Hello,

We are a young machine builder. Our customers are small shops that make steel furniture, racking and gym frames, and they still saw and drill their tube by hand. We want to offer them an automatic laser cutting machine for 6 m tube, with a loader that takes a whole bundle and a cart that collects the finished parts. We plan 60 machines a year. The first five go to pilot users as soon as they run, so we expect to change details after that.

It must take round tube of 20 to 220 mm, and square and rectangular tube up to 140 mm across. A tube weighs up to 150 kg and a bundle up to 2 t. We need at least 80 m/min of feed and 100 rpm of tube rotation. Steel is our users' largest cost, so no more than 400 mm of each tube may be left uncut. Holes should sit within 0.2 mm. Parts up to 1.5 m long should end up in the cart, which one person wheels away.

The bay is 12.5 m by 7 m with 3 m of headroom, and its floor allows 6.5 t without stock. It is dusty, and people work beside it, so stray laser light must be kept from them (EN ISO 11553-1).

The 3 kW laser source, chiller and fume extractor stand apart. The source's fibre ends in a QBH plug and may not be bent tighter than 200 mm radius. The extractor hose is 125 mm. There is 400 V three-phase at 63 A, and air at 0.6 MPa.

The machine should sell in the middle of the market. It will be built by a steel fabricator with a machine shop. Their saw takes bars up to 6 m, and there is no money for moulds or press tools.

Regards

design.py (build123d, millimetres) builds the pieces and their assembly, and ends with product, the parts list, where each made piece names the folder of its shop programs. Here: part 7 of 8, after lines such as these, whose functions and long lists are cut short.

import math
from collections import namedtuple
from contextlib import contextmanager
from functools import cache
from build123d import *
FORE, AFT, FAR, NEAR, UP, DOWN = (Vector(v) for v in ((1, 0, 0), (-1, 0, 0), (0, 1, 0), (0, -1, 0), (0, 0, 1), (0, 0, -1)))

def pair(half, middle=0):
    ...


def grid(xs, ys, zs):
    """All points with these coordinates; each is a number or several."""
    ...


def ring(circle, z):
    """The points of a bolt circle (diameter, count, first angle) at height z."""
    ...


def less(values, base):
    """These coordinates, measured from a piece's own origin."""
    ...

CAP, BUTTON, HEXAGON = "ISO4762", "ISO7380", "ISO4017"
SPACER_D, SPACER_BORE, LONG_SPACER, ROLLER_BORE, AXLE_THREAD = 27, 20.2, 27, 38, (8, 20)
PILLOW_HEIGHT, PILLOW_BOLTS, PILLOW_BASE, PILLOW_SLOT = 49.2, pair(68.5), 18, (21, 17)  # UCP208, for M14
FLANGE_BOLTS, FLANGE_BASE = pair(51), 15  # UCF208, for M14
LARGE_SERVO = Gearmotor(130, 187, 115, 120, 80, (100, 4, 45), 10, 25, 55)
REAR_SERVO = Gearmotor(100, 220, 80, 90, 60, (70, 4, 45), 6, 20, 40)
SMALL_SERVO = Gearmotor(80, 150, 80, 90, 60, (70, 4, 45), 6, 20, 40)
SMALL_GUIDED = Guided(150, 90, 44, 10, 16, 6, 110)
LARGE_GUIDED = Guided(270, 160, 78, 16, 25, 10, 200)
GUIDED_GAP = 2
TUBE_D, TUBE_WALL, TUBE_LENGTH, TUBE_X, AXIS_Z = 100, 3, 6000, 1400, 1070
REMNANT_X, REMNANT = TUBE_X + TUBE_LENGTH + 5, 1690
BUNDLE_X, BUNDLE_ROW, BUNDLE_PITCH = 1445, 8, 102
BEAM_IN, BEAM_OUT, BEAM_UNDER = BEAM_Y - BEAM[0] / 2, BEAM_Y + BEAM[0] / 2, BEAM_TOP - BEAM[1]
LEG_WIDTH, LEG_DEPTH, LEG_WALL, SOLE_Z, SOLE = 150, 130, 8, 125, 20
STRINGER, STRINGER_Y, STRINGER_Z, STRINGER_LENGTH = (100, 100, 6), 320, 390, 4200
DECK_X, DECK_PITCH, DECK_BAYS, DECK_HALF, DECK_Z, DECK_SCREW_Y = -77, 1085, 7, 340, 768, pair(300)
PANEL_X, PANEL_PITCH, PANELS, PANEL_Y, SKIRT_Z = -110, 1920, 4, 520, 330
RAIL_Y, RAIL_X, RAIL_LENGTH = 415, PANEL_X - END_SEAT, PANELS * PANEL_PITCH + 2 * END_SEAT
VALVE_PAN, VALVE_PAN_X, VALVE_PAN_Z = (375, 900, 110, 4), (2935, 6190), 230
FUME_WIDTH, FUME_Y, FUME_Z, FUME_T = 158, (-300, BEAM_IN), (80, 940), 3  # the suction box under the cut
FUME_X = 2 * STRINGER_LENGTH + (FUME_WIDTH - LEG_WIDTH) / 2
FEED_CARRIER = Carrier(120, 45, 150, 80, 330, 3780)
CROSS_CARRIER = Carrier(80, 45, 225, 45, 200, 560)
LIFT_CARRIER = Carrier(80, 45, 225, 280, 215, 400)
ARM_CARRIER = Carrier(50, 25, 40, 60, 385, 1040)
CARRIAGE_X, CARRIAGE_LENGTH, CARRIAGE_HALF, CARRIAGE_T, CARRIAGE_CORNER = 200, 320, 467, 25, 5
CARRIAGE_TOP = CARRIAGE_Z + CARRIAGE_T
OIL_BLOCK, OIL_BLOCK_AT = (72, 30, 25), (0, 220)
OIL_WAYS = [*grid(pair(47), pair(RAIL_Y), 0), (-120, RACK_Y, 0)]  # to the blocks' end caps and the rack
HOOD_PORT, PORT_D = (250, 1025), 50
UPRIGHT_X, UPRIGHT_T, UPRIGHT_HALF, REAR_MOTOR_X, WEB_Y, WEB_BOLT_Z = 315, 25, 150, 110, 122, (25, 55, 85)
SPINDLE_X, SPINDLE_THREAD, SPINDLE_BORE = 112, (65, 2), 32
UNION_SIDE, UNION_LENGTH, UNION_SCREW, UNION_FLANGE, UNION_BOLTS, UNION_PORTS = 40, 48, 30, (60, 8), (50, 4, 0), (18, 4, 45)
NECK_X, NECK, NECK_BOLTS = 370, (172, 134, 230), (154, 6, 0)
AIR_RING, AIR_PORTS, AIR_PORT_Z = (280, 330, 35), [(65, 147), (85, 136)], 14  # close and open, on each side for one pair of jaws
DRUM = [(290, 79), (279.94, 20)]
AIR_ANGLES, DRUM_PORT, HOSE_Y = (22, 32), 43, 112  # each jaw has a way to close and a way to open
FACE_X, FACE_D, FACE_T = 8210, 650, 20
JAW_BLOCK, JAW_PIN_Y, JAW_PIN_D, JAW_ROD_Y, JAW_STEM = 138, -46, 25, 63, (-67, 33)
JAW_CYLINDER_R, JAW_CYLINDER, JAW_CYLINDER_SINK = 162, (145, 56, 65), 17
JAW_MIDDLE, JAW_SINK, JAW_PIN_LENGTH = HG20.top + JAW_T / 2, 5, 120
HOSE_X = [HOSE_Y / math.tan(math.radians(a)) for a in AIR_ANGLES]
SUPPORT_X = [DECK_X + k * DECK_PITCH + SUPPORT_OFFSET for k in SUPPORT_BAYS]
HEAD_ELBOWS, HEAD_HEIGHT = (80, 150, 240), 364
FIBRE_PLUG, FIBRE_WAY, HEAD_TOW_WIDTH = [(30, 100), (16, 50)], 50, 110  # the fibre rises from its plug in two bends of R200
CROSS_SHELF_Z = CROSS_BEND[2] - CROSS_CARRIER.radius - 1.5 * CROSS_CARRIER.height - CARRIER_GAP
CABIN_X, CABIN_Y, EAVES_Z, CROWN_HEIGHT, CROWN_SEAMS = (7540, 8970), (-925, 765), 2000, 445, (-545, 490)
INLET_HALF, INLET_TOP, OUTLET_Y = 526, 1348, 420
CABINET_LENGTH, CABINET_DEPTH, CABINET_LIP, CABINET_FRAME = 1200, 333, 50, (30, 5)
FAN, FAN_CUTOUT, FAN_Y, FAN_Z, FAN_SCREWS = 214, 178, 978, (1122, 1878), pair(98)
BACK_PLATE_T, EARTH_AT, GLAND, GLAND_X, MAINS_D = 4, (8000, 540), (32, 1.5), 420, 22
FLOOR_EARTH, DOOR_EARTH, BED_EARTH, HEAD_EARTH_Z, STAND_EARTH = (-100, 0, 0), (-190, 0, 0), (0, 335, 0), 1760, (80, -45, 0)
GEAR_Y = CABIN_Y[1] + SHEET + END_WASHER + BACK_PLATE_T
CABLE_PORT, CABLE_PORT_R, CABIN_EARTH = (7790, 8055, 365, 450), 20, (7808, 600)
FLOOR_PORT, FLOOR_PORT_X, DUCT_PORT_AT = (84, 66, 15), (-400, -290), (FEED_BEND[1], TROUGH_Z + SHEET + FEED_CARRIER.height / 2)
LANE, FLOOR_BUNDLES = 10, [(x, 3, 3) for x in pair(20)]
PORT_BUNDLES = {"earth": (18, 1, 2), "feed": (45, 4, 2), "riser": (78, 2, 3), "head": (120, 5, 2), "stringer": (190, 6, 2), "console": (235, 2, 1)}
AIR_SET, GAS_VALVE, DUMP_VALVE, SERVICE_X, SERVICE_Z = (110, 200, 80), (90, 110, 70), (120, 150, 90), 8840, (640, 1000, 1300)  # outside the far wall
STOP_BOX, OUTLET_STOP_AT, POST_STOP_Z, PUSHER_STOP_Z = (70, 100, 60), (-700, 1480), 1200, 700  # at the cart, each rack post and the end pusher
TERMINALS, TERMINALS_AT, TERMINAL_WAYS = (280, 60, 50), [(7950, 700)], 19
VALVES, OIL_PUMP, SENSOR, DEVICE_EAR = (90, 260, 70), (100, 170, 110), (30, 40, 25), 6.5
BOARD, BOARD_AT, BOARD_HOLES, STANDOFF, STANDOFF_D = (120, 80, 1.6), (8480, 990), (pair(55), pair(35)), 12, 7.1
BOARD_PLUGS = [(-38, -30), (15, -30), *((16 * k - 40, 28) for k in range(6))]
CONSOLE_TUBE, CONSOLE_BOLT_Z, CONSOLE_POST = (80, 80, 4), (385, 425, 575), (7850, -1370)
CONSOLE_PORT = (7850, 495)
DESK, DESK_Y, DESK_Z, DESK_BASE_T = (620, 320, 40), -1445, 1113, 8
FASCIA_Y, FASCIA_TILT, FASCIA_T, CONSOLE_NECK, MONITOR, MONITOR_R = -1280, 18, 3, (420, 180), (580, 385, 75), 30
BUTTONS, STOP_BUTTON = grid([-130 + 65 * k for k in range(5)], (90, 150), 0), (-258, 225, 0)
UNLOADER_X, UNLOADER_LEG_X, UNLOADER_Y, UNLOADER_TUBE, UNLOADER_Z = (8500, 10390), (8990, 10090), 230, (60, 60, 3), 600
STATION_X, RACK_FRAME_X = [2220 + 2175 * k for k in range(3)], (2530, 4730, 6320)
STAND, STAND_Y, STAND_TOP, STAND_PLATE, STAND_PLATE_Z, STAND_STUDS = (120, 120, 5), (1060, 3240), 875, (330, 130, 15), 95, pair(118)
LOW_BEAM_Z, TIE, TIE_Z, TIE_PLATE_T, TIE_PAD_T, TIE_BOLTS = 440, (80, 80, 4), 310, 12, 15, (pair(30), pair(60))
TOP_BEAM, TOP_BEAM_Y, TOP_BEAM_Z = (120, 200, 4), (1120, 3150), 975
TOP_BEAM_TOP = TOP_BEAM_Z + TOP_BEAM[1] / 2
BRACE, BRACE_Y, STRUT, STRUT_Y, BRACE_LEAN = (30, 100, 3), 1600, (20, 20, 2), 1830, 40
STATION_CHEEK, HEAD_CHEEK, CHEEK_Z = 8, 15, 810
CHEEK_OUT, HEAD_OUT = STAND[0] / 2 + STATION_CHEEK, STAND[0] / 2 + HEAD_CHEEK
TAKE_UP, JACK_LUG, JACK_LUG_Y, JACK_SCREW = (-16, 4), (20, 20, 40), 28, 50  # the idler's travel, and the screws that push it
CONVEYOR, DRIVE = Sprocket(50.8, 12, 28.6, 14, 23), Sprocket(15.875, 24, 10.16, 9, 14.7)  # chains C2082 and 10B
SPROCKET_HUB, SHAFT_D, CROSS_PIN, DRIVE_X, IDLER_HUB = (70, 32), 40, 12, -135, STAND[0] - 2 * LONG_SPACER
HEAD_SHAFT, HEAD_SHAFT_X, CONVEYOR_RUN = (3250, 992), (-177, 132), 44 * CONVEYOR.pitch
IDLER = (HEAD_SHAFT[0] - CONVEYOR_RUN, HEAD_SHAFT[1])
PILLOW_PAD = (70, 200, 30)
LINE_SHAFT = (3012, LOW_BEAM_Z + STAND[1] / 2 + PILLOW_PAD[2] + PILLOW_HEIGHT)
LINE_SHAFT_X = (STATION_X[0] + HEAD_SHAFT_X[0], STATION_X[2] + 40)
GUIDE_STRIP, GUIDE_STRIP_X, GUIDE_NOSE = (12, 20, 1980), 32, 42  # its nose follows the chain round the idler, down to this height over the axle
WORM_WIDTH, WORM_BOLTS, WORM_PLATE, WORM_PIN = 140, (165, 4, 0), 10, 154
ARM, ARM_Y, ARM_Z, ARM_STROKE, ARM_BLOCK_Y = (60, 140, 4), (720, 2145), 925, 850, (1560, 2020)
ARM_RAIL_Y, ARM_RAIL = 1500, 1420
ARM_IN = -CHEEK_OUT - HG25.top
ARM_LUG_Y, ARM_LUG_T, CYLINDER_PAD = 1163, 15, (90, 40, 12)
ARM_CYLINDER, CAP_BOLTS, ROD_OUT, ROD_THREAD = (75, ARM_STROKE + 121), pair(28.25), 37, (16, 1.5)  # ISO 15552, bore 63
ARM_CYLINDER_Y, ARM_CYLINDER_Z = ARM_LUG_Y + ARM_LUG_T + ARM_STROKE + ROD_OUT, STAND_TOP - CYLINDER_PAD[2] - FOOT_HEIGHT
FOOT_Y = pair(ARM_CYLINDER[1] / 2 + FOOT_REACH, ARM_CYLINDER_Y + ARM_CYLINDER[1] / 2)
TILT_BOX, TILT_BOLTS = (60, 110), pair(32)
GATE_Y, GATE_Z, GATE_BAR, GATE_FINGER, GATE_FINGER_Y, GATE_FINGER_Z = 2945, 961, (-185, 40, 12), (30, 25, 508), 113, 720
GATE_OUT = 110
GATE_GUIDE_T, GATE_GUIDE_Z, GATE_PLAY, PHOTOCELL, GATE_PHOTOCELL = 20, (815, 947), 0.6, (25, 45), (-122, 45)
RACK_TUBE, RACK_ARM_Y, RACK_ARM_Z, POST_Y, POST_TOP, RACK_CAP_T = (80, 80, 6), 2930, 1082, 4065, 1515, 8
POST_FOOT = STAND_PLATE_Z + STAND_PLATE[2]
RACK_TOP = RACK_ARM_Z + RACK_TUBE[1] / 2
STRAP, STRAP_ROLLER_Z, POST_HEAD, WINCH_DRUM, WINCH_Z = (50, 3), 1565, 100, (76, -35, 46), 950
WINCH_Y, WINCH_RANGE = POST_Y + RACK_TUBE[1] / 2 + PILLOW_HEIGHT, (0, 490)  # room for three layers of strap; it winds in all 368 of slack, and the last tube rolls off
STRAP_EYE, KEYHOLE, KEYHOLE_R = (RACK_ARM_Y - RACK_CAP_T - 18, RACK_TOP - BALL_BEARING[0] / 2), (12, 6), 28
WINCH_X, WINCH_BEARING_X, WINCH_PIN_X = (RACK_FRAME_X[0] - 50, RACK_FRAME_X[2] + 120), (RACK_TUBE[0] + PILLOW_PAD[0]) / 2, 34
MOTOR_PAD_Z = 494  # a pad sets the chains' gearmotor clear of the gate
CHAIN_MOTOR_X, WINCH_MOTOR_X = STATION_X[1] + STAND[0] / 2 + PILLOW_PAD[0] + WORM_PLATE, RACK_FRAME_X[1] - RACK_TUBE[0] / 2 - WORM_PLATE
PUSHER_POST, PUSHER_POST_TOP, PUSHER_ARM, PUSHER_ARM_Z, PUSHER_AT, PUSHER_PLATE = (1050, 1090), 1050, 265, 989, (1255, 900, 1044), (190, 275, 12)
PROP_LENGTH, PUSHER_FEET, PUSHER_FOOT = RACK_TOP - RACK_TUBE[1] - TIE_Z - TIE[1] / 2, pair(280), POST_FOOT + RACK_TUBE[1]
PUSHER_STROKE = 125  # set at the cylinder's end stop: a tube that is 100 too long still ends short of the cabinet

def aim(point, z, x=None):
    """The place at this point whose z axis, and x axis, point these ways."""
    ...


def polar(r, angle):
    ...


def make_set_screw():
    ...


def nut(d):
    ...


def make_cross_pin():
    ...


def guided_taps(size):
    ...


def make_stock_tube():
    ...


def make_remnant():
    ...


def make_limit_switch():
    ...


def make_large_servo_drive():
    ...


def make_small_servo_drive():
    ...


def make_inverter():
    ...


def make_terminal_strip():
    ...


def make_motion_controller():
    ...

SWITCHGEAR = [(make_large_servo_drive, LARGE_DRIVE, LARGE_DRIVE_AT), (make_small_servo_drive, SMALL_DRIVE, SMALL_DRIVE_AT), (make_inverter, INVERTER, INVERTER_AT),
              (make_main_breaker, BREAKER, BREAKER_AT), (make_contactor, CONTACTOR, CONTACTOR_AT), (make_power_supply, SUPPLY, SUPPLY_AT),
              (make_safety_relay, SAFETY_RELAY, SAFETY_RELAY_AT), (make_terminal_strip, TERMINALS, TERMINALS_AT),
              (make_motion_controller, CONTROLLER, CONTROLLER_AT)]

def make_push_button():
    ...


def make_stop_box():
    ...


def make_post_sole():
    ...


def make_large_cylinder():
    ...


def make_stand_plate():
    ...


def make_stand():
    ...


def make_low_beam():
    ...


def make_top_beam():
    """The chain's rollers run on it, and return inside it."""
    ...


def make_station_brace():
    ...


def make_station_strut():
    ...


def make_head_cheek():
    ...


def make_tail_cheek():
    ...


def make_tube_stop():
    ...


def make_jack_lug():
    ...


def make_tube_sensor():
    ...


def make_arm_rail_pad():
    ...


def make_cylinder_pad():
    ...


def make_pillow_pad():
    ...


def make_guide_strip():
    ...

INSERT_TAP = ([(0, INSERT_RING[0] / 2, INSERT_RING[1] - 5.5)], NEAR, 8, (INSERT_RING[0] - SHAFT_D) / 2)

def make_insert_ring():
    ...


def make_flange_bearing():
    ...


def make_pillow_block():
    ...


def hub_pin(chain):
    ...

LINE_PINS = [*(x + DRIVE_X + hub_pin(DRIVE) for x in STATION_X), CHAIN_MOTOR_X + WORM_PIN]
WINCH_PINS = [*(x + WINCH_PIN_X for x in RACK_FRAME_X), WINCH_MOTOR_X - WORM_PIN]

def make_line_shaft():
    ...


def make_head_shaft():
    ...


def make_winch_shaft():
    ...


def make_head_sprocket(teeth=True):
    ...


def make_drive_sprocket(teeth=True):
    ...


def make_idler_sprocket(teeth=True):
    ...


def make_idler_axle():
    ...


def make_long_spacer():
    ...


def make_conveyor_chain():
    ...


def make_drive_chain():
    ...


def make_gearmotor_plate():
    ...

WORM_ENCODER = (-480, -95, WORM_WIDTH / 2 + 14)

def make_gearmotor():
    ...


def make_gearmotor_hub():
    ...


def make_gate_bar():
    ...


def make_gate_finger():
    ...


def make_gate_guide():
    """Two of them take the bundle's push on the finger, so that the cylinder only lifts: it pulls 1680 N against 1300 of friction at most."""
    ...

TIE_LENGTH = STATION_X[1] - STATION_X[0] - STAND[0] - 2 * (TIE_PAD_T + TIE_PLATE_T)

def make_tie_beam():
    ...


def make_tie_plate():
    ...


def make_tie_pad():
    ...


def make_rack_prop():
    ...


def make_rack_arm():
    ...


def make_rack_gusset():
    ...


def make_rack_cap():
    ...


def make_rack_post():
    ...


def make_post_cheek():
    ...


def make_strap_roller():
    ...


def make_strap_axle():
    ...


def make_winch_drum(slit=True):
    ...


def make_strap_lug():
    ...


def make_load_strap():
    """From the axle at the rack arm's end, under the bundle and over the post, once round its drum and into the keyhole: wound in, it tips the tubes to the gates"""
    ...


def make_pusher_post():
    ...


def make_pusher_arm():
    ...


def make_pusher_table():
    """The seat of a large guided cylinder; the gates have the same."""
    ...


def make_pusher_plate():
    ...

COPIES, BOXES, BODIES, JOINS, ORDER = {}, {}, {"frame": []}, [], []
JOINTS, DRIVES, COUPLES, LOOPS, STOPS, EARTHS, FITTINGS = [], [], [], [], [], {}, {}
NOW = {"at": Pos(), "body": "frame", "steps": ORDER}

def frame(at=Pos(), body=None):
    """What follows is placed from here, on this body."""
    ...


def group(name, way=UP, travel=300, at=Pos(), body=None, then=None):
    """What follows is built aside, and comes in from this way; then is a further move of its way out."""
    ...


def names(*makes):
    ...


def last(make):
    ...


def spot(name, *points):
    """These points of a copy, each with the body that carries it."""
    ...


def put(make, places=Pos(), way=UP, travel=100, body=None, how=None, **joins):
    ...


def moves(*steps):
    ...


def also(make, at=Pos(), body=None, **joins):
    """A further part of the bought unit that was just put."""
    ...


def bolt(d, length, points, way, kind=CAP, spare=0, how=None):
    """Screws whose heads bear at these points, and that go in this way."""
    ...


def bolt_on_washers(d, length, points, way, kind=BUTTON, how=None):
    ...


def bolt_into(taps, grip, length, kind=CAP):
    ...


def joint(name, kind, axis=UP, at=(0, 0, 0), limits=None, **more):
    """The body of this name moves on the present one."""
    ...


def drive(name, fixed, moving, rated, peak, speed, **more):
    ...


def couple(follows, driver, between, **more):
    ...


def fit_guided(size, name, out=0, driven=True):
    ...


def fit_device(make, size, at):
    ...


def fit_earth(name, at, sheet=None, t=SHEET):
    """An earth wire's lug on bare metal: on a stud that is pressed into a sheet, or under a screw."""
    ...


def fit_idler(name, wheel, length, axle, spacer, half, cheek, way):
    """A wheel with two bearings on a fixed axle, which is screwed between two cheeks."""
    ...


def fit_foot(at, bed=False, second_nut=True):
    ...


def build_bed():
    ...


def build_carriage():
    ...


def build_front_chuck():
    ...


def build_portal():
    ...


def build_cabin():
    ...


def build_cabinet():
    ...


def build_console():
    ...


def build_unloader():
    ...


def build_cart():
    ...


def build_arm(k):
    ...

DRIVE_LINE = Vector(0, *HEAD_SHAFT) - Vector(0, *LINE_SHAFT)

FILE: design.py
def build_station(k):
    beams, jacks, low_top = (make_low_beam, make_top_beam), pair((STAND[0] - JACK_LUG[0]) / 2), LOW_BEAM_Z + STAND[1] / 2
    put(make_low_beam, (0, STAND_Y[0] + STAND[1] / 2, LOW_BEAM_Z))
    put(make_stand, grid(0, STAND_Y, POST_FOOT), FORE, 150, weld=make_low_beam)
    put(make_stand_plate, grid(0, STAND_Y, STAND_PLATE_Z), DOWN, weld=make_stand)
    for way in [FORE] * (k < len(STATION_X)) + [AFT] * (k > 1):
        put(make_tie_pad, aim((way.X * STAND[0] / 2, STAND_Y[1], TIE_Z), UP, way), way, weld=make_stand)
    put(make_station_brace, Pos(STAND[0] / 2 - 10 - BRACE[0] / 2, BRACE_Y, low_top) * Rot(BRACE_LEAN, 0, 0), weld=beams)
    put(make_station_strut, Pos(STAND[0] / 2 - 10 - STRUT[0] / 2, STRUT_Y, low_top) * Rot(BRACE_LEAN, 0, 0), weld=beams)
    line = aim((0, *LINE_SHAFT), FORE, FAR)
    put(make_pillow_pad, line * Pos(0, -PILLOW_HEIGHT, 0), weld=beams)
    if k == 2:
        put(make_pillow_pad, aim(((STAND[0] + PILLOW_PAD[0]) / 2, LINE_SHAFT[0], MOTOR_PAD_Z), FORE, FAR), FORE, weld=beams)
        put(make_gearmotor_plate, line * Pos(0, 0, CHAIN_MOTOR_X - STATION_X[1]), FORE, weld=make_pillow_pad)
    put(make_top_beam, (0, TOP_BEAM_Y[0], TOP_BEAM_Z), weld=(make_station_brace, make_station_strut))
    put(make_head_cheek, grid((-HEAD_OUT, STAND[0] / 2), *HEAD_SHAFT), travel=300, weld=(make_top_beam, make_stand))
    put(make_tail_cheek, grid((-CHEEK_OUT, STAND[0] / 2), *IDLER), travel=300, weld=(make_top_beam, make_stand))
    put(make_jack_lug, grid(jacks, IDLER[0] + JACK_LUG_Y, IDLER[1]), travel=150, weld=make_tail_cheek)
    put(make_guide_strip, (GUIDE_STRIP_X, TOP_BEAM_Y[0], TOP_BEAM_TOP), weld=make_top_beam)
    put(make_gate_guide, grid(HEAD_OUT, GATE_Y + GATE_FINGER_Y, GATE_GUIDE_Z), FORE, weld=make_head_cheek)
    gate_seat = aim((HEAD_OUT, GATE_Y, GATE_Z), FORE, UP)
    put(make_pusher_table, gate_seat, FORE, weld=make_top_beam)
    put(make_tube_stop, (STAND[0] / 2, IDLER[0], TOP_BEAM_TOP), weld=make_tail_cheek)
    put(make_arm_rail_pad, aim((-CHEEK_OUT, ARM_RAIL_Y, ARM_Z), AFT, FAR), AFT, weld=beams)
    put(make_cylinder_pad, grid(0, FOOT_Y, STAND_TOP - CYLINDER_PAD[2]), how=moves(DOWN * 100, AFT * 300), weld=beams)
    for x, y, _ in grid(STAND_STUDS, STAND_Y, 0):
        fit_foot(Pos(x, y, 0) * Rot(0, 0, 180 * (x < 0)))
    fit_earth(f"station {k}", Pos(STAND_EARTH) * aim((0, STAND_Y[0], POST_FOOT), UP, NEAR))
    head = f"head shaft {k}"
    joint(head, "hinge", FORE, (0, *HEAD_SHAFT))
    for way in (AFT, FORE):
        with frame(aim((way.X * HEAD_OUT, *HEAD_SHAFT), way, FAR)):  # shifted in their holes to set the drive chain
            put(make_flange_bearing)
            also(make_insert_ring, Pos(0, 0, 2), head)
            bolt_on_washers(14, 35, grid(FLANGE_BOLTS, FLANGE_BOLTS, FLANGE_BASE), DOWN, CAP)
    with frame(aim((0, *HEAD_SHAFT), FORE, FAR), head):
        put(make_head_sprocket, way=FORE, travel=250)
        put(make_head_shaft, (0, 0, HEAD_SHAFT_X[0]), travel=330)
        lock_rings(2)
        put(make_cross_pin, aim((0, 0, hub_pin(CONVEYOR)), FORE), FORE, press=(make_head_shaft, make_head_sprocket))
        put(make_drive_sprocket, (0, 0, DRIVE_X), DOWN)
        put(make_cross_pin, aim((0, 0, DRIVE_X + hub_pin(DRIVE)), FORE), FORE, press=(make_head_shaft, make_drive_sprocket))
    with frame(aim((0, *IDLER), FORE, FAR)):
        fit_idler(f"idler {k}", make_idler_sprocket, IDLER_HUB, make_idler_axle, make_long_spacer, STAND[0] / 2, STATION_CHEEK, AFT)
    put(nut(8), [aim((x, IDLER[0] + JACK_LUG_Y + JACK_LUG[1] / 2, IDLER[1]), FAR, UP) for x in jacks], travel=150)
    bolt(8, JACK_SCREW, grid(jacks, IDLER[0] + SPACER_D / 2 + JACK_SCREW, IDLER[1]), NEAR, HEXAGON, how=moves(FAR * 33, UP * 150))
    put(make_conveyor_chain, aim((0, *HEAD_SHAFT), FORE, FAR), how={"in_place": "threaded"})
    couple(f"idler {k}", head, [last(make_idler_sprocket), last(make_head_sprocket)], belt=last(make_conveyor_chain))
    if k == 2:
        fit_device(make_tube_sensor, SENSOR, Pos(0, *IDLER) * aim((CHEEK_OUT, *PHOTOCELL), FORE, UP))
    fit_device(make_tube_sensor, SENSOR, Pos(0, *HEAD_SHAFT) * aim((HEAD_OUT, *GATE_PHOTOCELL), FORE, UP))
    gate, bar = f"gate {k}", GATE_Z + GATE_OUT + GUIDED_GAP + LARGE_GUIDED.plate
    with frame(gate_seat):
        fit_guided(LARGE_GUIDED, gate, GATE_OUT)
    with frame(Pos(HEAD_OUT + LARGE_GUIDED.height / 2, GATE_Y, bar), gate):
        with group(gate, travel=420):
            put(make_gate_bar)
            put(make_gate_finger, (0, GATE_FINGER_Y, GATE_FINGER_Z - bar), FAR, weld=make_gate_bar)
        bolt(10, 25, [(0, y, GATE_BAR[2]) for _, y, _ in guided_taps(LARGE_GUIDED)[0]], DOWN, BUTTON)
    build_arm(k)


def fit_pillow_blocks(positions, body, side):
    way_in = moves(FAR * 75, side * 300)
    for z in positions:
        put(make_pillow_block, (0, 0, z), how=way_in)
        also(make_insert_ring, Pos(0, 0, z - 19), body)
    bolt_on_washers(14, 35, grid(PILLOW_BOLTS, PILLOW_BASE - PILLOW_HEIGHT, positions), NEAR, CAP, way_in)


def lock_rings(count, how=None):
    """The set screws of the last bearing rings, once the shaft is in."""
    for _, at in COPIES[make_insert_ring.piece][-count:]:
        with frame(NOW["at"].inverse() * at):
            put(make_set_screw, aim(INSERT_TAP[0][0], FAR), FAR, 120, how=how)


def fit_gearmotor(name, turn=0):
    put(make_gearmotor, Rot(0, 0, turn), travel=20)
    also(make_gearmotor_hub, Rot(0, 0, turn), name)
    bolt(10, 25, ring(WORM_BOLTS, -WORM_PLATE)[:3], UP, BUTTON)
    drive(name, make_gearmotor, make_gearmotor_hub, 550, 900, 84, brake=True)


def build_rack(k):
    start = STATION_X[k] + STAND[0] / 2 + TIE_PAD_T
    with group(f"rack {k + 1}", FAR, 1300):
        put(make_tie_beam, (start + TIE_PLATE_T, STAND_Y[1], TIE_Z))
        put(make_tie_plate, grid((start, start + TIE_PLATE_T + TIE_LENGTH), STAND_Y[1], TIE_Z), travel=150, weld=make_tie_beam)
        for x in (x for x in RACK_FRAME_X if STATION_X[k] < x < STATION_X[k + 1]):
            with frame(Pos(x, 0, 0)):
                put(make_rack_prop, (0, STAND_Y[1], TIE_Z + TIE[1] / 2), weld=make_tie_beam)
                put(make_rack_arm, (0, RACK_ARM_Y, RACK_ARM_Z), weld=make_rack_prop)
                put(make_rack_gusset, (0, STAND_Y[1] + RACK_TUBE[1] / 2, RACK_TOP - RACK_TUBE[1]), FORE, weld=(make_rack_prop, make_rack_arm))
                put(make_rack_cap, aim((0, RACK_ARM_Y, RACK_ARM_Z), NEAR, FORE), NEAR, weld=make_rack_arm)
                put(make_rack_post, (0, POST_Y, POST_FOOT), FAR, weld=make_rack_arm)
                put(make_post_sole, (0, POST_Y, POST_FOOT - SOLE), DOWN, weld=make_rack_post)
                put(make_post_cheek, grid(pair(RACK_TUBE[0] / 2 - 4), POST_Y, POST_TOP), weld=make_rack_post)
                put(make_rack_cap, (0, POST_Y, POST_TOP + POST_HEAD), weld=make_post_cheek)
                put(make_pillow_pad, aim((WINCH_BEARING_X, WINCH_Y - PILLOW_HEIGHT, WINCH_Z), FORE, DOWN), FORE, weld=make_rack_post)
                if x == RACK_FRAME_X[1]:
                    put(make_gearmotor_plate, aim((-RACK_TUBE[0] / 2 - WORM_PLATE, WINCH_Y, WINCH_Z), AFT, UP), AFT, weld=make_rack_post)
                put(make_strap_lug, grid(pair(RACK_TUBE[0] / 2 - 4), *STRAP_EYE), NEAR, weld=make_rack_cap)
                put(make_strap_axle, aim((0, *STRAP_EYE), FORE))
                for way in (FORE, AFT):
                    bolt(8, 25, [(-way.X * RACK_TUBE[0] / 2, *STRAP_EYE)], way)
                fit_foot(Pos(0, POST_Y, 0), second_nut=False)
                with frame(aim((0, POST_Y, STRAP_ROLLER_Z), FORE, FAR)):
                    with group(f"strap roller {RACK_FRAME_X.index(x) + 1}", FORE):
                        put(make_strap_axle)
                        put(make_strap_roller, (0, 0, 8.5 - RACK_TUBE[0] / 2))
                    for end in (UP, DOWN):
                        bolt(8, 25, [end * RACK_TUBE[0] / 2], -end)
    for x, way in ((start + TIE_PLATE_T, AFT), (start + TIE_PLATE_T + TIE_LENGTH, FORE)):
        bolt(10, 25, [(x, STAND_Y[1] + y, TIE_Z + z) for _, y, z in grid(0, *TIE_BOLTS)], way, BUTTON)

def build_loader():
    for k, x in enumerate(STATION_X):
        with group(f"station {k + 1}", UP, 1400, Pos(x, 0, 0)):
            build_station(k + 1)
        if k:
            build_rack(k - 1)
    joint("chains", "hinge", FORE, (STATION_X[1], *LINE_SHAFT))
    with frame(aim((0, *LINE_SHAFT), FORE, FAR)):
        fit_pillow_blocks(STATION_X, "chains", DOWN)
        with frame(Pos(0, 0, CHAIN_MOTOR_X)):
            fit_gearmotor("chains")
        with frame(body="chains"):
            put(make_drive_sprocket, grid(0, 0, less(STATION_X, -DRIVE_X)), DOWN)
            put(make_line_shaft, (0, 0, LINE_SHAFT_X[0]), DOWN, 4700)
            lock_rings(3, moves(FAR * 90, DOWN * 300))
            put(make_cross_pin, [aim((0, 0, z), FORE) for z in LINE_PINS], FORE, press=(make_line_shaft, make_drive_sprocket, make_gearmotor_hub))
    for k, x in enumerate(STATION_X):
        put(make_drive_chain, aim((x + DRIVE_X, *HEAD_SHAFT), FORE, DRIVE_LINE), how={"in_place": "threaded"})
        COUPLES.insert(0, {"follows": f"head shaft {k + 1}", "drive": "chains", "between": names(make_drive_sprocket)[k::3], "belt": last(make_drive_chain)})
    joint("winch", "hinge", FORE, (RACK_FRAME_X[1], WINCH_Y, WINCH_Z), WINCH_RANGE)
    with frame(aim((WINCH_MOTOR_X, WINCH_Y, WINCH_Z), AFT, UP)):
        fit_gearmotor("winch", -90)
    with frame(aim((0, WINCH_Y, WINCH_Z), FORE, DOWN)):
        fit_pillow_blocks(less(RACK_FRAME_X, -WINCH_BEARING_X), "winch", UP)
        with frame(Rot(0, 0, 90), "winch"):
            put(make_winch_drum, grid(0, 0, RACK_FRAME_X), (FORE + FAR).normalized(), 200)
            put(make_winch_shaft, (0, 0, WINCH_X[0]), DOWN, 4100)
            lock_rings(3)
            put(make_cross_pin, [aim((0, 0, z), FORE) for z in WINCH_PINS], FORE, press=(make_winch_shaft, make_winch_drum, make_gearmotor_hub))
    put(make_load_strap, grid(RACK_FRAME_X, POST_Y, 0), how={"in_place": "wound"})
    for x in RACK_FRAME_X:
        fit_device(make_stop_box, STOP_BOX, aim((x + RACK_TUBE[0] / 2, POST_Y, POST_STOP_Z), FORE, FAR))
    x, y = PUSHER_POST
    with group("pusher", FAR):
        put(make_rack_prop, aim((x - PROP_LENGTH / 2, y, POST_FOOT + RACK_TUBE[1] / 2), FORE, UP))  # lies as a sole, and spreads the thrust over four feet
        put(make_pusher_post, aim((x, y, PUSHER_FOOT), UP, FAR), weld=make_rack_prop)
        put(make_stand_plate, [aim((x + u, y, STAND_PLATE_Z), UP, FAR) for u in PUSHER_FEET], DOWN, weld=make_rack_prop)
        put(make_rack_cap, (x, y, PUSHER_POST_TOP), weld=make_pusher_post)
        end = (x, y - RACK_TUBE[1] / 2 - PUSHER_ARM, PUSHER_ARM_Z)
        put(make_pusher_arm, end, NEAR, weld=make_pusher_post)
        put(make_rack_cap, aim(end, NEAR, FORE), NEAR, weld=make_pusher_arm)
        with frame(Pos(PUSHER_AT)):
            put(make_pusher_table, weld=make_pusher_arm)
            fit_guided(LARGE_GUIDED._replace(stroke=PUSHER_STROKE), "pusher")
            with frame(body="pusher"):
                put(make_pusher_plate, (GUIDED_GAP + LARGE_GUIDED.plate, 0, LARGE_GUIDED.height / 2), FORE)
                bolt_into(guided_taps(LARGE_GUIDED), PUSHER_PLATE[2], 25, BUTTON)
        for u, v, _ in grid(PUSHER_FEET, STAND_STUDS, 0):
            fit_foot(aim((x + u, y + v, 0), UP, FAR if v > 0 else NEAR))
        fit_device(make_stop_box, STOP_BOX, aim((x, y + RACK_TUBE[1] / 2, PUSHER_STOP_Z), FAR, AFT))


def lay_tubes():
    way_out = UNLOADER_X[1] - TUBE_X
    joint("remnant", "turn-slide", FORE, (FACE_X, 0, AXIS_Z), range={"slide": [0, way_out]}, loose=True)
    joint("tube", "turn-slide", FORE, (SUPPORT_X[0], 0, AXIS_Z), range={"slide": [0, way_out]}, loose=True, after={"remnant.slide": way_out})
    put(make_remnant, aim((REMNANT_X, 0, AXIS_Z), FORE, UP), FORE, 3000, "remnant")
    put(make_stock_tube, aim((TUBE_X, 0, AXIS_Z), FORE, UP), travel=300, body="tube")
    rows = [POST_Y - RACK_TUBE[1] / 2 - STRAP[1] - TUBE_D / 2 - k * BUNDLE_PITCH for k in range(BUNDLE_ROW)]
    for layer, under in enumerate((make_load_strap, make_stock_tube)):
        put(make_stock_tube, [aim((BUNDLE_X, y, RACK_TOP + STRAP[1] + (layer + 0.5) * TUBE_D), FORE, UP) for y in rows], travel=600, rests=under)


def copies(piece):
    return [at * make() for make, at in COPIES[piece]]


# ======== Cables and hoses

CABLES, LANES = [], {}
POWER, SIGNAL, MAINS, CONTROL = (8, "orange rubber"), (6, "green rubber"), (MAINS_D, "black rubber"), (5, "grey rubber")
PHASE, NEUTRAL, MAIN_EARTH = (8, "black rubber"), (8, "blue rubber"), (8, "#a8c820 rubber")  # single cores of 16 mm2, for 63 A
AIR, WATER, FIBRE, EARTH, WIRE = (6, "blue rubber"), (6, "white rubber"), (8, "yellow rubber"), (6, "#a8c820 rubber"), (2, "grey rubber")
MAIN_AIR, LARGE_AIR, GAS, OIL = (12, "blue rubber"), (8, "blue rubber"), (8, "black rubber"), (4, "white rubber")
CORNER_CUT = 70
FIBRE_BEND, FIBRE_LANE = 200, 28  # the fibre's least radius, and its own lane beside the bundle in the cross chain
FRONT_Y = CABIN_Y[1] + CABINET_DEPTH - 45
GALLERY_Y, CRAWL_Z = 600, 495


def on(body, *points):
    return [(body, Vector(p)) for p in points]


def fixed(*points):
    return on("frame", *points)


def loom(name, columns, rows, across, route):
    """The next free lane of a bundle that follows this route."""
    row, column = divmod(LANES.setdefault(name, 0), columns)
    LANES[name] += 1
    ways = [(b - a).normalized() for (_, a), (_, b) in zip(route, route[1:])]
    shift, lane = (across * (column - (columns - 1) / 2) + ways[0].cross(across) * (row - (rows - 1) / 2)) * LANE, []
    for (body, p), before, after in zip(route, ways[:1] + ways, ways + ways[-1:]):
        mitre = before + after
        shift -= before * (shift.dot(mitre) / before.dot(mitre))
        lane.append((body, p + shift))
    return lane


def cable(kind, *routes, radius=0):
    """Straight runs from point to point, with rounded corners: all of one radius, if that is given."""
    route = [stop for part in routes for stop in part]
    through = []
    for k, ((first, a), (second, b)) in enumerate(zip(route, route[1:])):
        def cut(i):
            if i in (0, len(route) - 1):
                return 0
            if radius:
                before, corner, after = (p for _, p in route[i - 1:i + 2])
                return radius * math.tan(math.radians((corner - before).get_angle(after - corner)) / 2)
            return min(CORNER_CUT, *((route[i][1] - route[j][1]).length / (1 if j in (0, len(route) - 1) else 2) for j in (i - 1, i + 1)))
        way = (b - a).normalized()
        for body, p in ((first, a + way * cut(k)), (second, b - way * cut(k + 1))):
            if not through or (p - Vector(through[-1][1])).length > 1:
                through.append([body, [round(c, 2) for c in p], [round(c, 4) for c in way]])
    CABLES.append({"d": kind[0], "finish": kind[1], "through": through})


def plug(name, size, k=1, plugs=3, lead=45, side=0):
    """Out of a socket of a device."""
    width, height, depth = size
    return spot(name, *grid((k + 0.5) * width / plugs - width / 2, side - height / 4, (depth + 6, depth + 12 + lead)))


def terminal(name, k=1, side=0):
    """Out of a socket in the cabinet, to the wiring plane behind the doors."""
    make, size, _ = next(row for row in SWITCHGEAR if name.startswith(row[0].piece))
    plugs = {make_terminal_strip: TERMINAL_WAYS, make_motion_controller: 9}.get(make, 3)
    return plug(name, size, k, plugs, FRONT_Y - GEAR_Y - size[2] - 12, side)


def socket(name, flange, length, k, lead=50):
    """Into a servo's encoder socket (0) or power socket (1)."""
    return spot(name, *grid((-flange / 2 - 18 - lead, -flange / 2 - 18), 0, 52 + 33 * k - length))


def servo_socket(name, unit, k, lead=50):
    return socket(name, unit.flange, unit.reducer + unit.motor, k, lead)


def beside(route, *steps):
    """Points that lead up to a route; each step is measured back from the point after it."""
    body, p = route[0]
    return [(body, sum(steps[:k], p)) for k in range(len(steps), 0, -1)] + route


def through_chain(size, run, bend, lead=60):
    """In at the fixed end of an energy chain, round its bend and out at the moving end."""
    corner = size.radius / math.cos(math.pi / 16)
    arc = [polar(corner, -math.pi / 2 - (k + 0.5) * math.pi / 8) for k in range(8)]
    return spot(run, (size.run + lead, 0), (size.run - 40, 0)) + spot(bend, (size.tail + 30, -size.radius), *arc, (size.lead + lead, size.radius))


def from_cabinet(start, bundle):
    return start + beside(bundle, UP * 150)


def earth_bar():
    return terminal("Terminal strip-1", 0, 6)


def earth_lug(name, rise=50):
    return spot(EARTHS[name], (70, 0, rise), (70, 0, 4.2), (26, 0, 4.2))


def through_floor(k, z, *points):
    """The next lane of a bundle that leaves by the cabinet's floor; 0 to 2 serve the loader's stations."""
    u, columns, rows = FLOOR_BUNDLES[k % 2]
    x, y = CABIN_X[0] + CABINET_LENGTH / 2 + FLOOR_PORT_X[k // 2] + u, CABIN_Y[1] + CABINET_DEPTH / 2
    onward = [(x, points[0][1], z), *points] if points else []
    return loom(f"floor {k}", columns, rows, FORE, fixed((x, FRONT_Y, 540), (x, y, 420), (x, y, z), *onward))


def wire_cabinet():
    inlet = spot("Cable gland-1", *grid(0, (470, 0), MAINS_D / 2 - SKIRT_Z), (0, 0, 90), (0, 120, 190))
    cable(MAINS, inlet, terminal("Main breaker-1", 2)[::-1])
    cable(MAIN_EARTH, spot("Cable gland-1", (0, 0, 12), (0, 0, 110), (-150, 120, 190)), earth_bar()[::-1])
    cable(NEUTRAL, terminal("Main breaker-1", 1, -15), terminal("Terminal strip-1", 15)[::-1])
    for k, side in enumerate((-9, 0, 9)):
        cable(PHASE, terminal("Main breaker-1", 1, side + 4), terminal("Contactor-1", 0, side)[::-1])
        cable(PHASE, terminal("Contactor-1", 2, side), terminal("Contactor-2", 2, side)[::-1])
        cable(PHASE, terminal("Contactor-2", 1, side), terminal("Terminal strip-1", 16 + k)[::-1])
    for lug, rise in (("back plate", FRONT_Y - GEAR_Y), ("cabinet", 130), ("cabinet door", 60), ("mains door", 60)):
        slack = beside(earth_lug(lug, rise), NEAR * 40, DOWN * 250, (AFT if "mains" in lug else FORE) * 120) if "door" in lug else earth_lug(lug, rise)
        cable(EARTH, earth_bar(), slack)
    for start in (terminal("Motion controller-1", 8), terminal("Motion controller-1", 8, -10), terminal("Safety relay-1", 2, -10)):  # laser's power, extractor, laser's enable
        lane = through_floor(3, 3)
        cable(CONTROL, start, lane, fixed((lane[-1][1].X, 1400, 3)))
    for start, coil in ((terminal("Motion controller-1", 8, 10), plug("Gas valve-1", GAS_VALVE, 2, lead=90)), (terminal("Safety relay-1", 1, -10), plug("Dump valve-1", DUMP_VALVE, 3, 4, 130))):
        lane = through_floor(3, 250)
        cable(CONTROL, start, lane, fixed(*grid((lane[-1][1].X, coil[1][1].X), 1060, 250), (*tuple(coil[1][1])[:2], 400)), coil[::-1])
    links = [(POWER, "Main breaker-1", 0, "Power supply-1", 0), (CONTROL, "Power supply-1", 1, "Safety relay-1", 0), (CONTROL, "Power supply-1", 2, "Motion controller-1", 0),
             (CONTROL, "Safety relay-1", 1, "Contactor-1", 1), (CONTROL, "Safety relay-1", 2, "Contactor-2", 0)]
    drives = names(make_large_servo_drive, make_inverter) + names(make_small_servo_drive)[::-1]
    links += [(POWER, "Terminal strip-1", k + 1, name, 1) for k, name in enumerate(drives)]
    for kind, a, i, b, j in links:
        cable(kind, terminal(a, i), terminal(b, j)[::-1])
    for a, b in zip([*drives, "Motion controller-1"], [*drives[1:], "Motion controller-1", "Safety relay-1"]):  # bus, 24 V and safe torque off
        cable(CONTROL, terminal(a, 2, 10), terminal(b, 2, -10)[::-1])
    for z in FAN_Z:
        cable(CONTROL, terminal("Terminal strip-1", 13), fixed((CABIN_X[0] + 130, FRONT_Y, z - 80), (CABIN_X[0] + 70, FRONT_Y, z - 80)))
    ends = [terminal("Power supply-1", 2, 10), terminal("Motion controller-1", 3), *(terminal(f"Small servo drive-{k}", 0, 12) for k in range(2, 8))]
    for end, (x, y) in zip(ends, BOARD_PLUGS):
        cable(CONTROL, end, spot("Brake board-1", (x, y, FRONT_Y - GEAR_Y - 8), (x, y, BOARD[2] + 9)))


def port_x(name):
    return CABLE_PORT[0] + PORT_BUNDLES[name][0]


def port(name, *points):
    """A bundle from the wiring plane, through the port in the cabinet's back, to the gallery beside the bed."""
    x, z = port_x(name), sum(CABLE_PORT[2:]) / 2
    return loom(name, *PORT_BUNDLES[name][1:], FORE, fixed((x, FRONT_Y, z), (x, points[0][1].Y, z)) + list(points))


def servo_leads(driver):
    """Encoder lead, and power lead with the brake's pair."""
    return [(0, SIGNAL, terminal(driver, 2)), (1, POWER, terminal(driver, 0))]


def valve(k, lane):
    """Out of a valve terminal, up between the bed's beams."""
    return plug(f"Valve terminal-{k}", VALVES, 1, 2, CRAWL_Z - VALVE_PAN_Z - 85, 5 * lane - 28)


def wire_bed():
    def feed():
        x, chain = port_x("feed"), through_chain(FEED_CARRIER, "Feed chain run-1", "Feed chain bend-1", 110)
        end, (hood_x, hood_z) = chain[-1][1], HOOD_PORT
        return port("feed", *fixed((x, end.Y, chain[0][1].Z)), *chain, *on("feed", (end.X, end.Y, hood_z), (hood_x, end.Y, hood_z), (hood_x, 330, hood_z)))

    def stringer(x):
        start = port_x("stringer")
        return port("stringer", *fixed((start, GALLERY_Y, CRAWL_Z), (start, STRINGER_Y, CRAWL_Z), (x, STRINGER_Y, CRAWL_Z)))

    for k, kind, start in servo_leads("Large servo drive-1"):
        cable(kind, from_cabinet(start, feed()), on("feed", (230, 160, 1175 + LANE * k), (CARRIAGE_X, -110, 1175 + LANE * k)), servo_socket("Large motor-1", LARGE_SERVO, k, 50 + 25 * k))
    for k, kind, start in servo_leads("Large servo drive-2"):
        z = 950 - LANE * k
        cable(kind, from_cabinet(start, feed()), on("feed", (85, 260, z), (85, 80, z), (-10, 80, z), (-60, 140, z)), servo_socket("Rear motor-1", REAR_SERVO, k, 72))
    for lane, u in zip((0, 8), pair(8, -UNION_SCREW)):
        chuck_air = feed()
        cable(AIR, valve(2, lane), fixed((7700, 0, CRAWL_Z), (chuck_air[2][1].X, 200, CRAWL_Z), (chuck_air[2][1].X, chuck_air[2][1].Y, CRAWL_Z)), chuck_air[2:],
              on("feed", (SPINDLE_X + u, 200, AXIS_Z + 85)), spot("Union body-1", *grid((85, UNION_SIDE / 2), 0, u)))
    oil, pump = feed(), plug("Oil pump-1", OIL_PUMP, 1, 2, 80)
    cable(OIL, pump, fixed((*tuple(oil[2][1])[:2], pump[1][1].Z)), oil[2:], plug("Oil distributor-1", OIL_BLOCK, 0, 6, 100)[::-1])
    for k, (x, y, _) in enumerate(OIL_WAYS):
        lane = UPRIGHT_X - 45 + 5 * k
        over = on("feed", *grid(lane, (180, -190), 1205), *grid(lane, (-190, -RAIL_Y), CARRIAGE_TOP + 40 + 5 * k))
        cable(OIL, plug("Oil distributor-1", OIL_BLOCK, k + 1, 6, 30), over * (y < 0), spot("Carriage plate-1", *grid(x, y, (CARRIAGE_T + 40 + 5 * k, CARRIAGE_T, -1))))
    for k, (start, end) in enumerate(zip(FITTINGS["union"], FITTINGS["draw cylinder"])):
        slack = [polar(42, math.radians(135 + 90 * (k + turn))) + UP * (40 + 22 * turn) for turn in range(3)]
        cable(AIR, spot(start, *grid(0, 0, (5, NECK_X - SPINDLE_X + 25))), spot("Chuck neck-1", *slack), spot(end, *grid(0, 0, (50, 5))))
    for n, x in enumerate(SUPPORT_X, 1):
        for k, kind, start in servo_leads(f"Small servo drive-{n + 2}"):
            cable(kind, from_cabinet(start, stringer(x - 130 + 33 * k)), fixed((x - 130 + 33 * k, 200, CRAWL_Z)), beside(servo_socket(f"Support motor-{n}", SMALL_SERVO, k, 70), DOWN * 70))
        for k, side in enumerate((FAR, NEAR)):
            inlet = spot(f"Small cylinder-{2 * n - 1 + k}", *(Vector(-100, 0, SMALL_GUIDED.height / 2) + side * y for y in (95, SMALL_GUIDED.width / 2)))
            cable(AIR, valve(n, 1 + k), fixed((x + 250, -STRINGER_Y, CRAWL_Z), (x - 20, -STRINGER_Y, CRAWL_Z), (x - 20, -150, CRAWL_Z)), beside(inlet, side * 70 + FORE * 35, DOWN * 90 + FORE * 30, DOWN * 220))
        terminal_in = plug(f"Valve terminal-{n}", VALVES, 0, 2, CRAWL_Z - VALVE_PAN_Z - 85)[::-1]
        cable(CONTROL, from_cabinet(terminal("Motion controller-1", 4, 10 * n - 15), stringer(terminal_in[0][1].X)), terminal_in)
        coils = plug(f"Valve terminal-{n}", VALVES, 0, 2, CRAWL_Z - VALVE_PAN_Z - 85, 20)[::-1]
        cable(CONTROL, from_cabinet(terminal("Safety relay-1", 1, 10 * n - 15), stringer(coils[0][1].X)), coils)
        supply = plug(f"Valve terminal-{n}", VALVES, 0, 2, CRAWL_Z - VALVE_PAN_Z - 65, -20)[::-1]
        outlet, y = plug("Dump valve-1", DUMP_VALVE, n, 4, 130), 30 - STRINGER_Y - 20 * n
        x, lane = 7300 - 20 * n, 160 + 20 * n
        under = fixed(*grid(outlet[1][1].X, (outlet[1][1].Y, lane + 240), 290), (FUME_X - 150, lane + 240, 290), (FUME_X - 450, lane, 290), (x, lane, 290),
                      *grid(x, (lane, y), CRAWL_Z + 20), (supply[0][1].X, y, CRAWL_Z + 20))
        cable(MAIN_AIR, outlet, under, supply)
    cable(MAIN_AIR, plug("Air set-1", AIR_SET, 1, lead=140), plug("Dump valve-1", DUMP_VALVE, 0, 4, 130)[::-1])
    for kind, inlet in ((MAIN_AIR, plug("Air set-1", AIR_SET, 0, lead=90)), (GAS, plug("Gas valve-1", GAS_VALVE, 0, lead=90))):
        cable(kind, fixed(*grid(inlet[1][1].X, (1400, inlet[1][1].Y), kind[0] / 2)), inlet[::-1])
    for n, name in enumerate(names(make_limit_switch)):
        switch = plug(name, SENSOR, 0, 1, 20)[::-1]
        x, gap = switch[0][1].X, (DECK_HALF + BEAM_IN) / 2
        riser = fixed(*grid(x, gap, (CRAWL_Z, DECK_Z - 20, DECK_Z + 18)), (x, switch[0][1].Y, DECK_Z + 18))
        cable(CONTROL, from_cabinet(terminal("Motion controller-1", 5, 8 * n - 12), stringer(x + 170)), riser, switch)
    outfeed = spot("Large cylinder-1", *grid(-LARGE_GUIDED.length / 2, 0, (LARGE_GUIDED.height + 200, LARGE_GUIDED.height)))
    cable(AIR, valve(2, 3), fixed((7900, 0, CRAWL_Z), (8000, 0, 310), *grid(pair(160, FUME_X), FUME_Y[1] + 35, 310), (8800, 0, 310)), outfeed)


def wire_cabin():
    def head():
        x, chain = port_x("head"), through_chain(CROSS_CARRIER, "Cross chain run-1", "Cross chain bend-1", 100)
        under = CROSS_SHELF_Z - 90
        return port("head", *fixed((x, GALLERY_Y, under), (x, chain[0][1].Y, under)), *chain, *on("cross slide", chain[-1][1] + DOWN * 160))

    def lift(drop=230):
        chain = through_chain(LIFT_CARRIER, "Lift chain run-1", "Lift chain bend-1", 75)
        lane = loom("lift", 3, 2, FORE, beside(chain, NEAR * 130, UP * 110))
        return lane + on("head lift", lane[-1][1] + DOWN * drop) * bool(drop)

    def from_outside(start=None):
        """Gas and water pass under the cabin's skirt, clear of the cabinet."""
        lane = head()[2:]
        x, y, _ = lane[0][1]
        start = start or fixed((x, 1400, 4))
        return start + fixed((x, y, start[-1][1].Z)) + lane

    def fibre_way():
        """Under the bed, up its near side and straight into the cross chain; three quarters of a turn lead on into the lift chain."""
        cross = [(body, p + FORE * FIBRE_LANE) for body, p in through_chain(CROSS_CARRIER, "Cross chain run-1", "Cross chain bend-1")]
        arch = lift(0)[2:]
        (x, _, low), top, (lane_x, y, _), across = cross[0][1], cross[-1][1].Z, arch[0][1], 2 * FIBRE_BEND
        turn = on("cross slide", (x, y - across, top), *grid(lane_x, (y - across, y), top - across))
        return fixed(*grid(x, (1400, -GALLERY_Y), FIBRE[0] / 2), (x, -GALLERY_Y, low)) + cross[1:-1] + turn + arch[2:]

    def riser(z):
        return port("riser", *fixed((port_x("riser"), GALLERY_Y + 70, z)))

    for k, kind, start in servo_leads("Large servo drive-3"):
        end = servo_socket("Large motor-2", LARGE_SERVO, k, 150)
        cable(kind, from_cabinet(start, riser(end[0][1].Z)), end)
    for name, lane, side, (height, y) in zip(FITTINGS["air ring"], (4, 5, 9, 10), (1, 1, -1, -1), 2 * AIR_PORTS):
        cable(AIR, valve(2, lane), fixed((7800, 100 * side, CRAWL_Z), *grid(7920, 320 * side, (CRAWL_Z, AXIS_Z + height))), spot(name, *grid(0, 0, (320 - y, 5))))
    fittings = iter(FITTINGS["drum"])
    for x in HOSE_X:
        for n in (1, 3, 2, 4):
            name, reach = next(fittings), math.hypot(x, HOSE_Y) - DRUM[0][0] / 2
            past_foot = [(body, p + FORE * 32) for body, p in spot(name, *grid(0, 0, (90, reach)))]
            outlet = spot(name, *grid(0, 0, (5, 20, 50))) + past_foot if reach > 100 else spot(name, *grid(0, 0, (5, 25, reach)))
            cable(AIR, outlet, spot(f"Jaw cylinder-{n}", *grid(x - JAW_CYLINDER_R, (HOSE_Y - JAW_ROD_Y, JAW_CYLINDER[1] / 2), JAW_MIDDLE)))
    x, z = port_x("earth"), (sum(CABLE_PORT[2:]) - LANE) / 2
    cable(EARTH, earth_bar(), fixed(*grid(x, (FRONT_Y, GALLERY_Y + 40), z + LANE)), earth_lug("cabin"))
    cable(EARTH, earth_bar(), fixed(*grid(x, (FRONT_Y, GALLERY_Y), z), (x, 540, CRAWL_Z + 30), (7900, BED_EARTH[1], CRAWL_Z + 30)), spot(EARTHS["bed"], *grid((160, 26), 0, 4.2)))
    pump = plug("Oil pump-1", OIL_PUMP, 0, 2)[::-1]
    cable(CONTROL, from_cabinet(terminal("Terminal strip-1", 14), riser(pump[0][1].Z)), pump)
    switch = plug("Door switch-1", SENSOR, 0, 1)[::-1]
    cable(CONTROL, from_cabinet(terminal("Safety relay-1", 0, 10), riser(1940)), fixed((switch[0][1].X, GALLERY_Y + 70, 1940), (switch[0][1].X, switch[0][1].Y, 1940)), switch)
    stop, x = plug("Stop box-1", STOP_BOX, 0, 1, 30)[::-1], CABIN_X[1] - 70
    under_lintel = fixed((x, GALLERY_Y + 70, 1920), *grid(x, OUTLET_STOP_AT[0], (1920, INLET_TOP - 25)), (stop[0][1].X, OUTLET_STOP_AT[0], INLET_TOP - 25))
    cable(CONTROL, from_cabinet(terminal("Safety relay-1", 0, -10), riser(1920)), under_lintel, stop)
    for k, kind, start in servo_leads("Small servo drive-1"):
        cable(kind, from_cabinet(start, head()), beside(servo_socket("Cross motor-1", SMALL_SERVO, k, 32), NEAR * 110))
    for k, kind, start in servo_leads("Small servo drive-2"):
        cable(kind, from_cabinet(start, head()), beside(socket("Lift motor-1", 60, 140, k, 40), NEAR * 80, DOWN * 210))
    plug_top = HEAD_HEIGHT + sum(length for _, length in FIBRE_PLUG)
    cable(FIBRE, fibre_way(), spot("Cutting head-1", *grid(0, 0, (plug_top + CORNER_CUT, plug_top))), radius=FIBRE_BEND)
    outlet = plug("Gas valve-1", GAS_VALVE, 1, lead=90)
    gas = from_outside(outlet + fixed(*grid(outlet[1][1].X, (outlet[1][1].Y, GALLERY_Y), 270)))
    for start, kind, z in zip((gas, from_outside(), from_outside()), (GAS, WATER, WATER), HEAD_ELBOWS):
        cable(kind, start, lift(), spot("Cutting head-1", (12, -90, HEAD_HEIGHT), (12, -90, z), (12, -56, z)))
    cable(EARTH, from_cabinet(earth_bar(), head()), lift(), earth_lug("head", 90))
    cable(CONTROL, from_cabinet(terminal("Motion controller-1", 1), head()), lift(), spot("Cutting head-1", (-50, 22, 400), (-50, 22, 324)))
    x, z = CONSOLE_PORT
    for start, end in ((terminal("Motion controller-1", 6), spot("Panel computer-1", (0, -150, -66), (0, -90, -66), (0, -90, -45))),
                       (terminal("Safety relay-1", 1, 10), spot("Stop button-1", (-STOP_BUTTON[0] - 10, 0, -60), (0, 0, -60), (0, 0, -30)))):
        hatch_way = spot("Monitor back-1", (0, -150, -70))
        start_x = port_x("console")
        route = fixed((start_x, GALLERY_Y, z + 30), (start_x, -GALLERY_Y + 60, z + 30), (x, -750, z), (x, CABIN_Y[0] - 70, z), (x, CABIN_Y[0] - 70, z + 120))
        cable(CONTROL, from_cabinet(start, port("console", *route)), on("console", (CONSOLE_POST[0], CONSOLE_POST[1] + 130, 900), (CONSOLE_POST[0], FASCIA_Y + 130, DESK_Z - 40)), hatch_way, end)
    for name, (x, y, _) in zip(names(make_push_button), BUTTONS):
        for side in pair(1.2):
            u, v = x / 13 + side, (y - BUTTONS[0][1]) / 15
            cable(WIRE, spot(name, *grid(side, 0, (-30, v - 95))), spot("Panel computer-1", *grid(u, -140 - v, (v - 95, v - 60)), *grid(u, -115 - v, (v - 60, -45))))


def wire_loader():
    side, beam_z = STAND[0] / 2 + 25, LOW_BEAM_Z

    def floor(n):
        """Out of the cabinet's floor, along the bed's far side, and up to a station's low beam."""
        x, y = STATION_X[n - 1] + side, 720 + 40 * n
        return through_floor(n - 1, 20, (x, y, 20), (x, y, beam_z), (x, 1200, beam_z))

    def hose(n, lane):
        x, (*_, (_, start)) = STATION_X[n - 1] + side + 20 + LANE * (lane % 2), (out := valve(1 + n // 3, lane))
        return out + fixed((start.X, STRINGER_Y, CRAWL_Z), (x, STRINGER_Y, CRAWL_Z), (x, 450, CRAWL_Z), (x, 450, 290), (x, 900, 290), (x, 1200, beam_z))

    for n, x in enumerate(STATION_X, 1):
        chain = through_chain(ARM_CARRIER, f"Arm chain run-{n}", f"Arm chain bend-{n}", 80)
        inside = x + ARM_IN - ARM[0] / 2
        for k, kind, start in servo_leads(f"Small servo drive-{n + 4}"):
            route = fixed((x + side, 2300, beam_z + 100), (x + side, 2300, 660), (chain[0][1].X, 2450, 660), (chain[0][1].X + 40, 2650, 660), (chain[0][1].X + 40, chain[0][1].Y, 660)) + chain
            route += on(f"arm {n}", (inside, chain[-1][1].Y, ARM_Z), (inside, ARM_Y[0] - 80, ARM_Z)) + spot(f"Tilt motor-{n}", *grid((380, 300), 0, TILT_BOX[0] / 2))
            cable(kind, from_cabinet(start, floor(n)), fixed((x + side, 2300, beam_z)), [(body, p + FORE * (LANE * (k - 0.5))) for body, p in route[1:]])
        cylinder = spot(f"Arm cylinder-{n}", *grid((side + 20, ARM_CYLINDER[0] / 2), 30, 0))
        cable(EARTH, from_cabinet(earth_bar(), floor(n)[:5]), earth_lug(f"station {n}")[1:])
        cable(LARGE_AIR, hose(n, 4 if n == 1 else 6), beside(cylinder, DOWN * (ARM_CYLINDER_Z - beam_z)))
        gate = spot(f"Large cylinder-{n + 1}", *grid(-LARGE_GUIDED.length / 2, 0, (LARGE_GUIDED.height + 35, LARGE_GUIDED.height)))
        cable(AIR, hose(n, 5 if n == 1 else 7), fixed((x + side + 20, 2200, beam_z), (x + side + 20, 2200, gate[0][1].Z)), gate)
        switch = plug(f"Tube sensor-{n + (n > 1)}", SENSOR, 0, 1, 80)[::-1]
        cable(CONTROL, from_cabinet(terminal("Motion controller-1", 2, 10 * n - 20), floor(n)), fixed(*grid(x + side, 2230, (beam_z, switch[0][1].Z)), (switch[0][1].X, 2700, switch[0][1].Z)), switch)
    x = STATION_X[1] + side
    switch = plug("Tube sensor-2", SENSOR, 0, 1)[::-1]
    cable(CONTROL, from_cabinet(terminal("Motion controller-1", 7), floor(2)[:-1]), beside(switch, DOWN * (switch[0][1].Z - beam_z)))
    boxes = [spot(f"Gearmotor-{k}", *grid((-400, -290), -95, WORM_WIDTH + 50)) for k in (1, 2)]
    cable(POWER, from_cabinet(terminal("Inverter-1", 0), floor(2)), fixed((x, 2200, beam_z), (boxes[0][0][1].X, 2400, beam_z)), boxes[0])
    winch, prop, tie = beside(boxes[1], AFT * 70, NEAR * 650), RACK_FRAME_X[1] - RACK_TUBE[0] / 2 - LANE, TIE_Z + TIE[1] / 2 + LANE
    along_tie = fixed((x, 2300, beam_z), (x + LANE, 2500, tie), (x + LANE, STAND_Y[1], tie), (prop, STAND_Y[1], tie), *grid(prop, (STAND_Y[1], winch[0][1].Y), winch[0][1].Z))
    cable(POWER, from_cabinet(terminal("Inverter-2", 0), floor(2)), along_tie, winch)
    encoders = [spot(f"Gearmotor-{k}", Vector(WORM_ENCODER) + AFT * 60, WORM_ENCODER) for k in (1, 2)]
    cable(SIGNAL, from_cabinet(terminal("Inverter-1", 2), floor(2)), fixed((x, 2200, beam_z)), encoders[0])
    cable(SIGNAL, from_cabinet(terminal("Inverter-2", 2), floor(2)), [(body, p + AFT * LANE) for body, p in along_tie + winch[:2]], beside(encoders[1], AFT * 170))

    def down_rack(k):
        """From a post's stop station along the rack arm, and down the prop to the tie."""
        start, u = plug(f"Stop box-{k + 2}", STOP_BOX, 0, 1, 30), RACK_FRAME_X[k] + RACK_TUBE[0] / 2 + LANE
        return start + fixed((start[1][1].X, POST_Y, RACK_ARM_Z), (u, POST_Y - 170, RACK_ARM_Z), *grid(u, STAND_Y[1] - 55, (RACK_ARM_Z, tie)))

    cable(CONTROL, down_rack(1), down_rack(2)[::-1])
    for k in (0, 2):
        cable(CONTROL, from_cabinet(terminal("Safety relay-1", 0, 5 * k - 5), floor(k + 1)), fixed((STATION_X[k] + side, 2300, beam_z), *grid(STATION_X[k] + side, (2500, 3100), tie)), down_rack(k)[::-1])
    stop = plug("Stop box-5", STOP_BOX, 0, 1, 30)[::-1]
    cable(CONTROL, from_cabinet(terminal("Safety relay-1", 0, 5), floor(1)[:5]), fixed((1600, 760, 20), *grid((1600, stop[0][1].X), 1440, 20), (*tuple(stop[0][1])[:2], 250)), stop)
    pusher = spot(last(make_large_cylinder), *grid(-LARGE_GUIDED.length / 2, (160, LARGE_GUIDED.width / 2), LARGE_GUIDED.height / 2))
    x = pusher[0][1].X + 30
    cable(AIR, valve(1, 3), fixed((VALVE_PAN_X[0], STRINGER_Y, CRAWL_Z), (x, STRINGER_Y, CRAWL_Z), (x, 450, CRAWL_Z), (x, 450, 290), (x, pusher[0][1].Y, 290)), pusher)


if __name__ == "__main__":
    build_bed()
    build_carriage()
    build_front_chuck()
    build_portal()
    build_cabin()
    build_cabinet()
    build_console()
    build_unloader()
    build_cart()
    build_loader()
    lay_tubes()
    wire_cabinet()
    wire_bed()
    wire_cabin()
    wire_loader()
    assembly = Compound(children=[
        *copies("Rear bed beam"),  # Rear bed beam
        *copies("Front bed beam"),  # Front bed beam
        *copies("Bed rib"),  # Bed rib
        *copies("End rib"),  # End rib
        *copies("Switch lug"),  # Switch lug
        *copies("Support wall"),  # Support wall
        *copies("Lift stop"),  # Lift stop
        *copies("Chuck seat"),  # Chuck seat
        *copies("Portal spur"),  # Portal spur
        *copies("Bed leg"),  # Bed leg
        *copies("Leg sole"),  # Leg sole
        *copies("Bed stringer"),  # Bed stringer
        *copies("Bed tie"),  # Bed tie
        *copies("Fume box floor"),  # Fume box floor
        *copies("Fume box"),  # Fume box
        *copies("Fume spigot"),  # Fume spigot
        *copies("Portal seat"),  # Portal seat
        *copies("Far outrigger"),  # Far outrigger
        *copies("Near outrigger"),  # Near outrigger
        *copies("Valve pan"),  # Valve pan
        *copies("Rail seat"),  # Rail seat
        *copies("End seat"),  # End seat
        *copies("Foot pad"),  # Foot pad
        *copies("Foot boss"),  # Foot boss
        *copies("Levelling stud"),  # Levelling stud
        *copies("Nut M20"),  # Nut M20
        *copies("Earth lug"),  # Earth lug

        *copies("Lock washer"),  # Lock washer
        *copies("Button screw M6x16"),  # Button screw M6x16
        *copies("Valve terminal"),  # Valve terminal
        *copies("Button screw M4x12"),  # Button screw M4x12
        *copies("Support rail"),  # Support rail
        *copies("Cap screw M6x25"),  # Cap screw M6x25
        *copies("Guide block"),  # Guide block
        *copies("Support rack"),  # Support rack
        *copies("Lift plate"),  # Lift plate
        *copies("Lift cheek"),  # Lift cheek
        *copies("Cylinder shelf"),  # Cylinder shelf
        *copies("Tapped lug"),  # Tapped lug
        *copies("Support motor"),  # Support motor
        *copies("Support output"),  # Support output
        *copies("Button screw M6x20"),  # Button screw M6x20
        *copies("Small pinion"),  # Small pinion
        *copies("Small end washer"),  # Small end washer
        *copies("Support roller"),  # Support roller
        *copies("Support axle"),  # Support axle
        *copies("Bearing outer ring"),  # Bearing outer ring
        *copies("Bearing inner ring"),  # Bearing inner ring
        *copies("Roller spacer"),  # Roller spacer
        *copies("Cap screw M8x25"),  # Cap screw M8x25
        *copies("Small cylinder"),  # Small cylinder
        *copies("Small cylinder rod"),  # Small cylinder rod
        *copies("Cap screw M6x50"),  # Cap screw M6x50
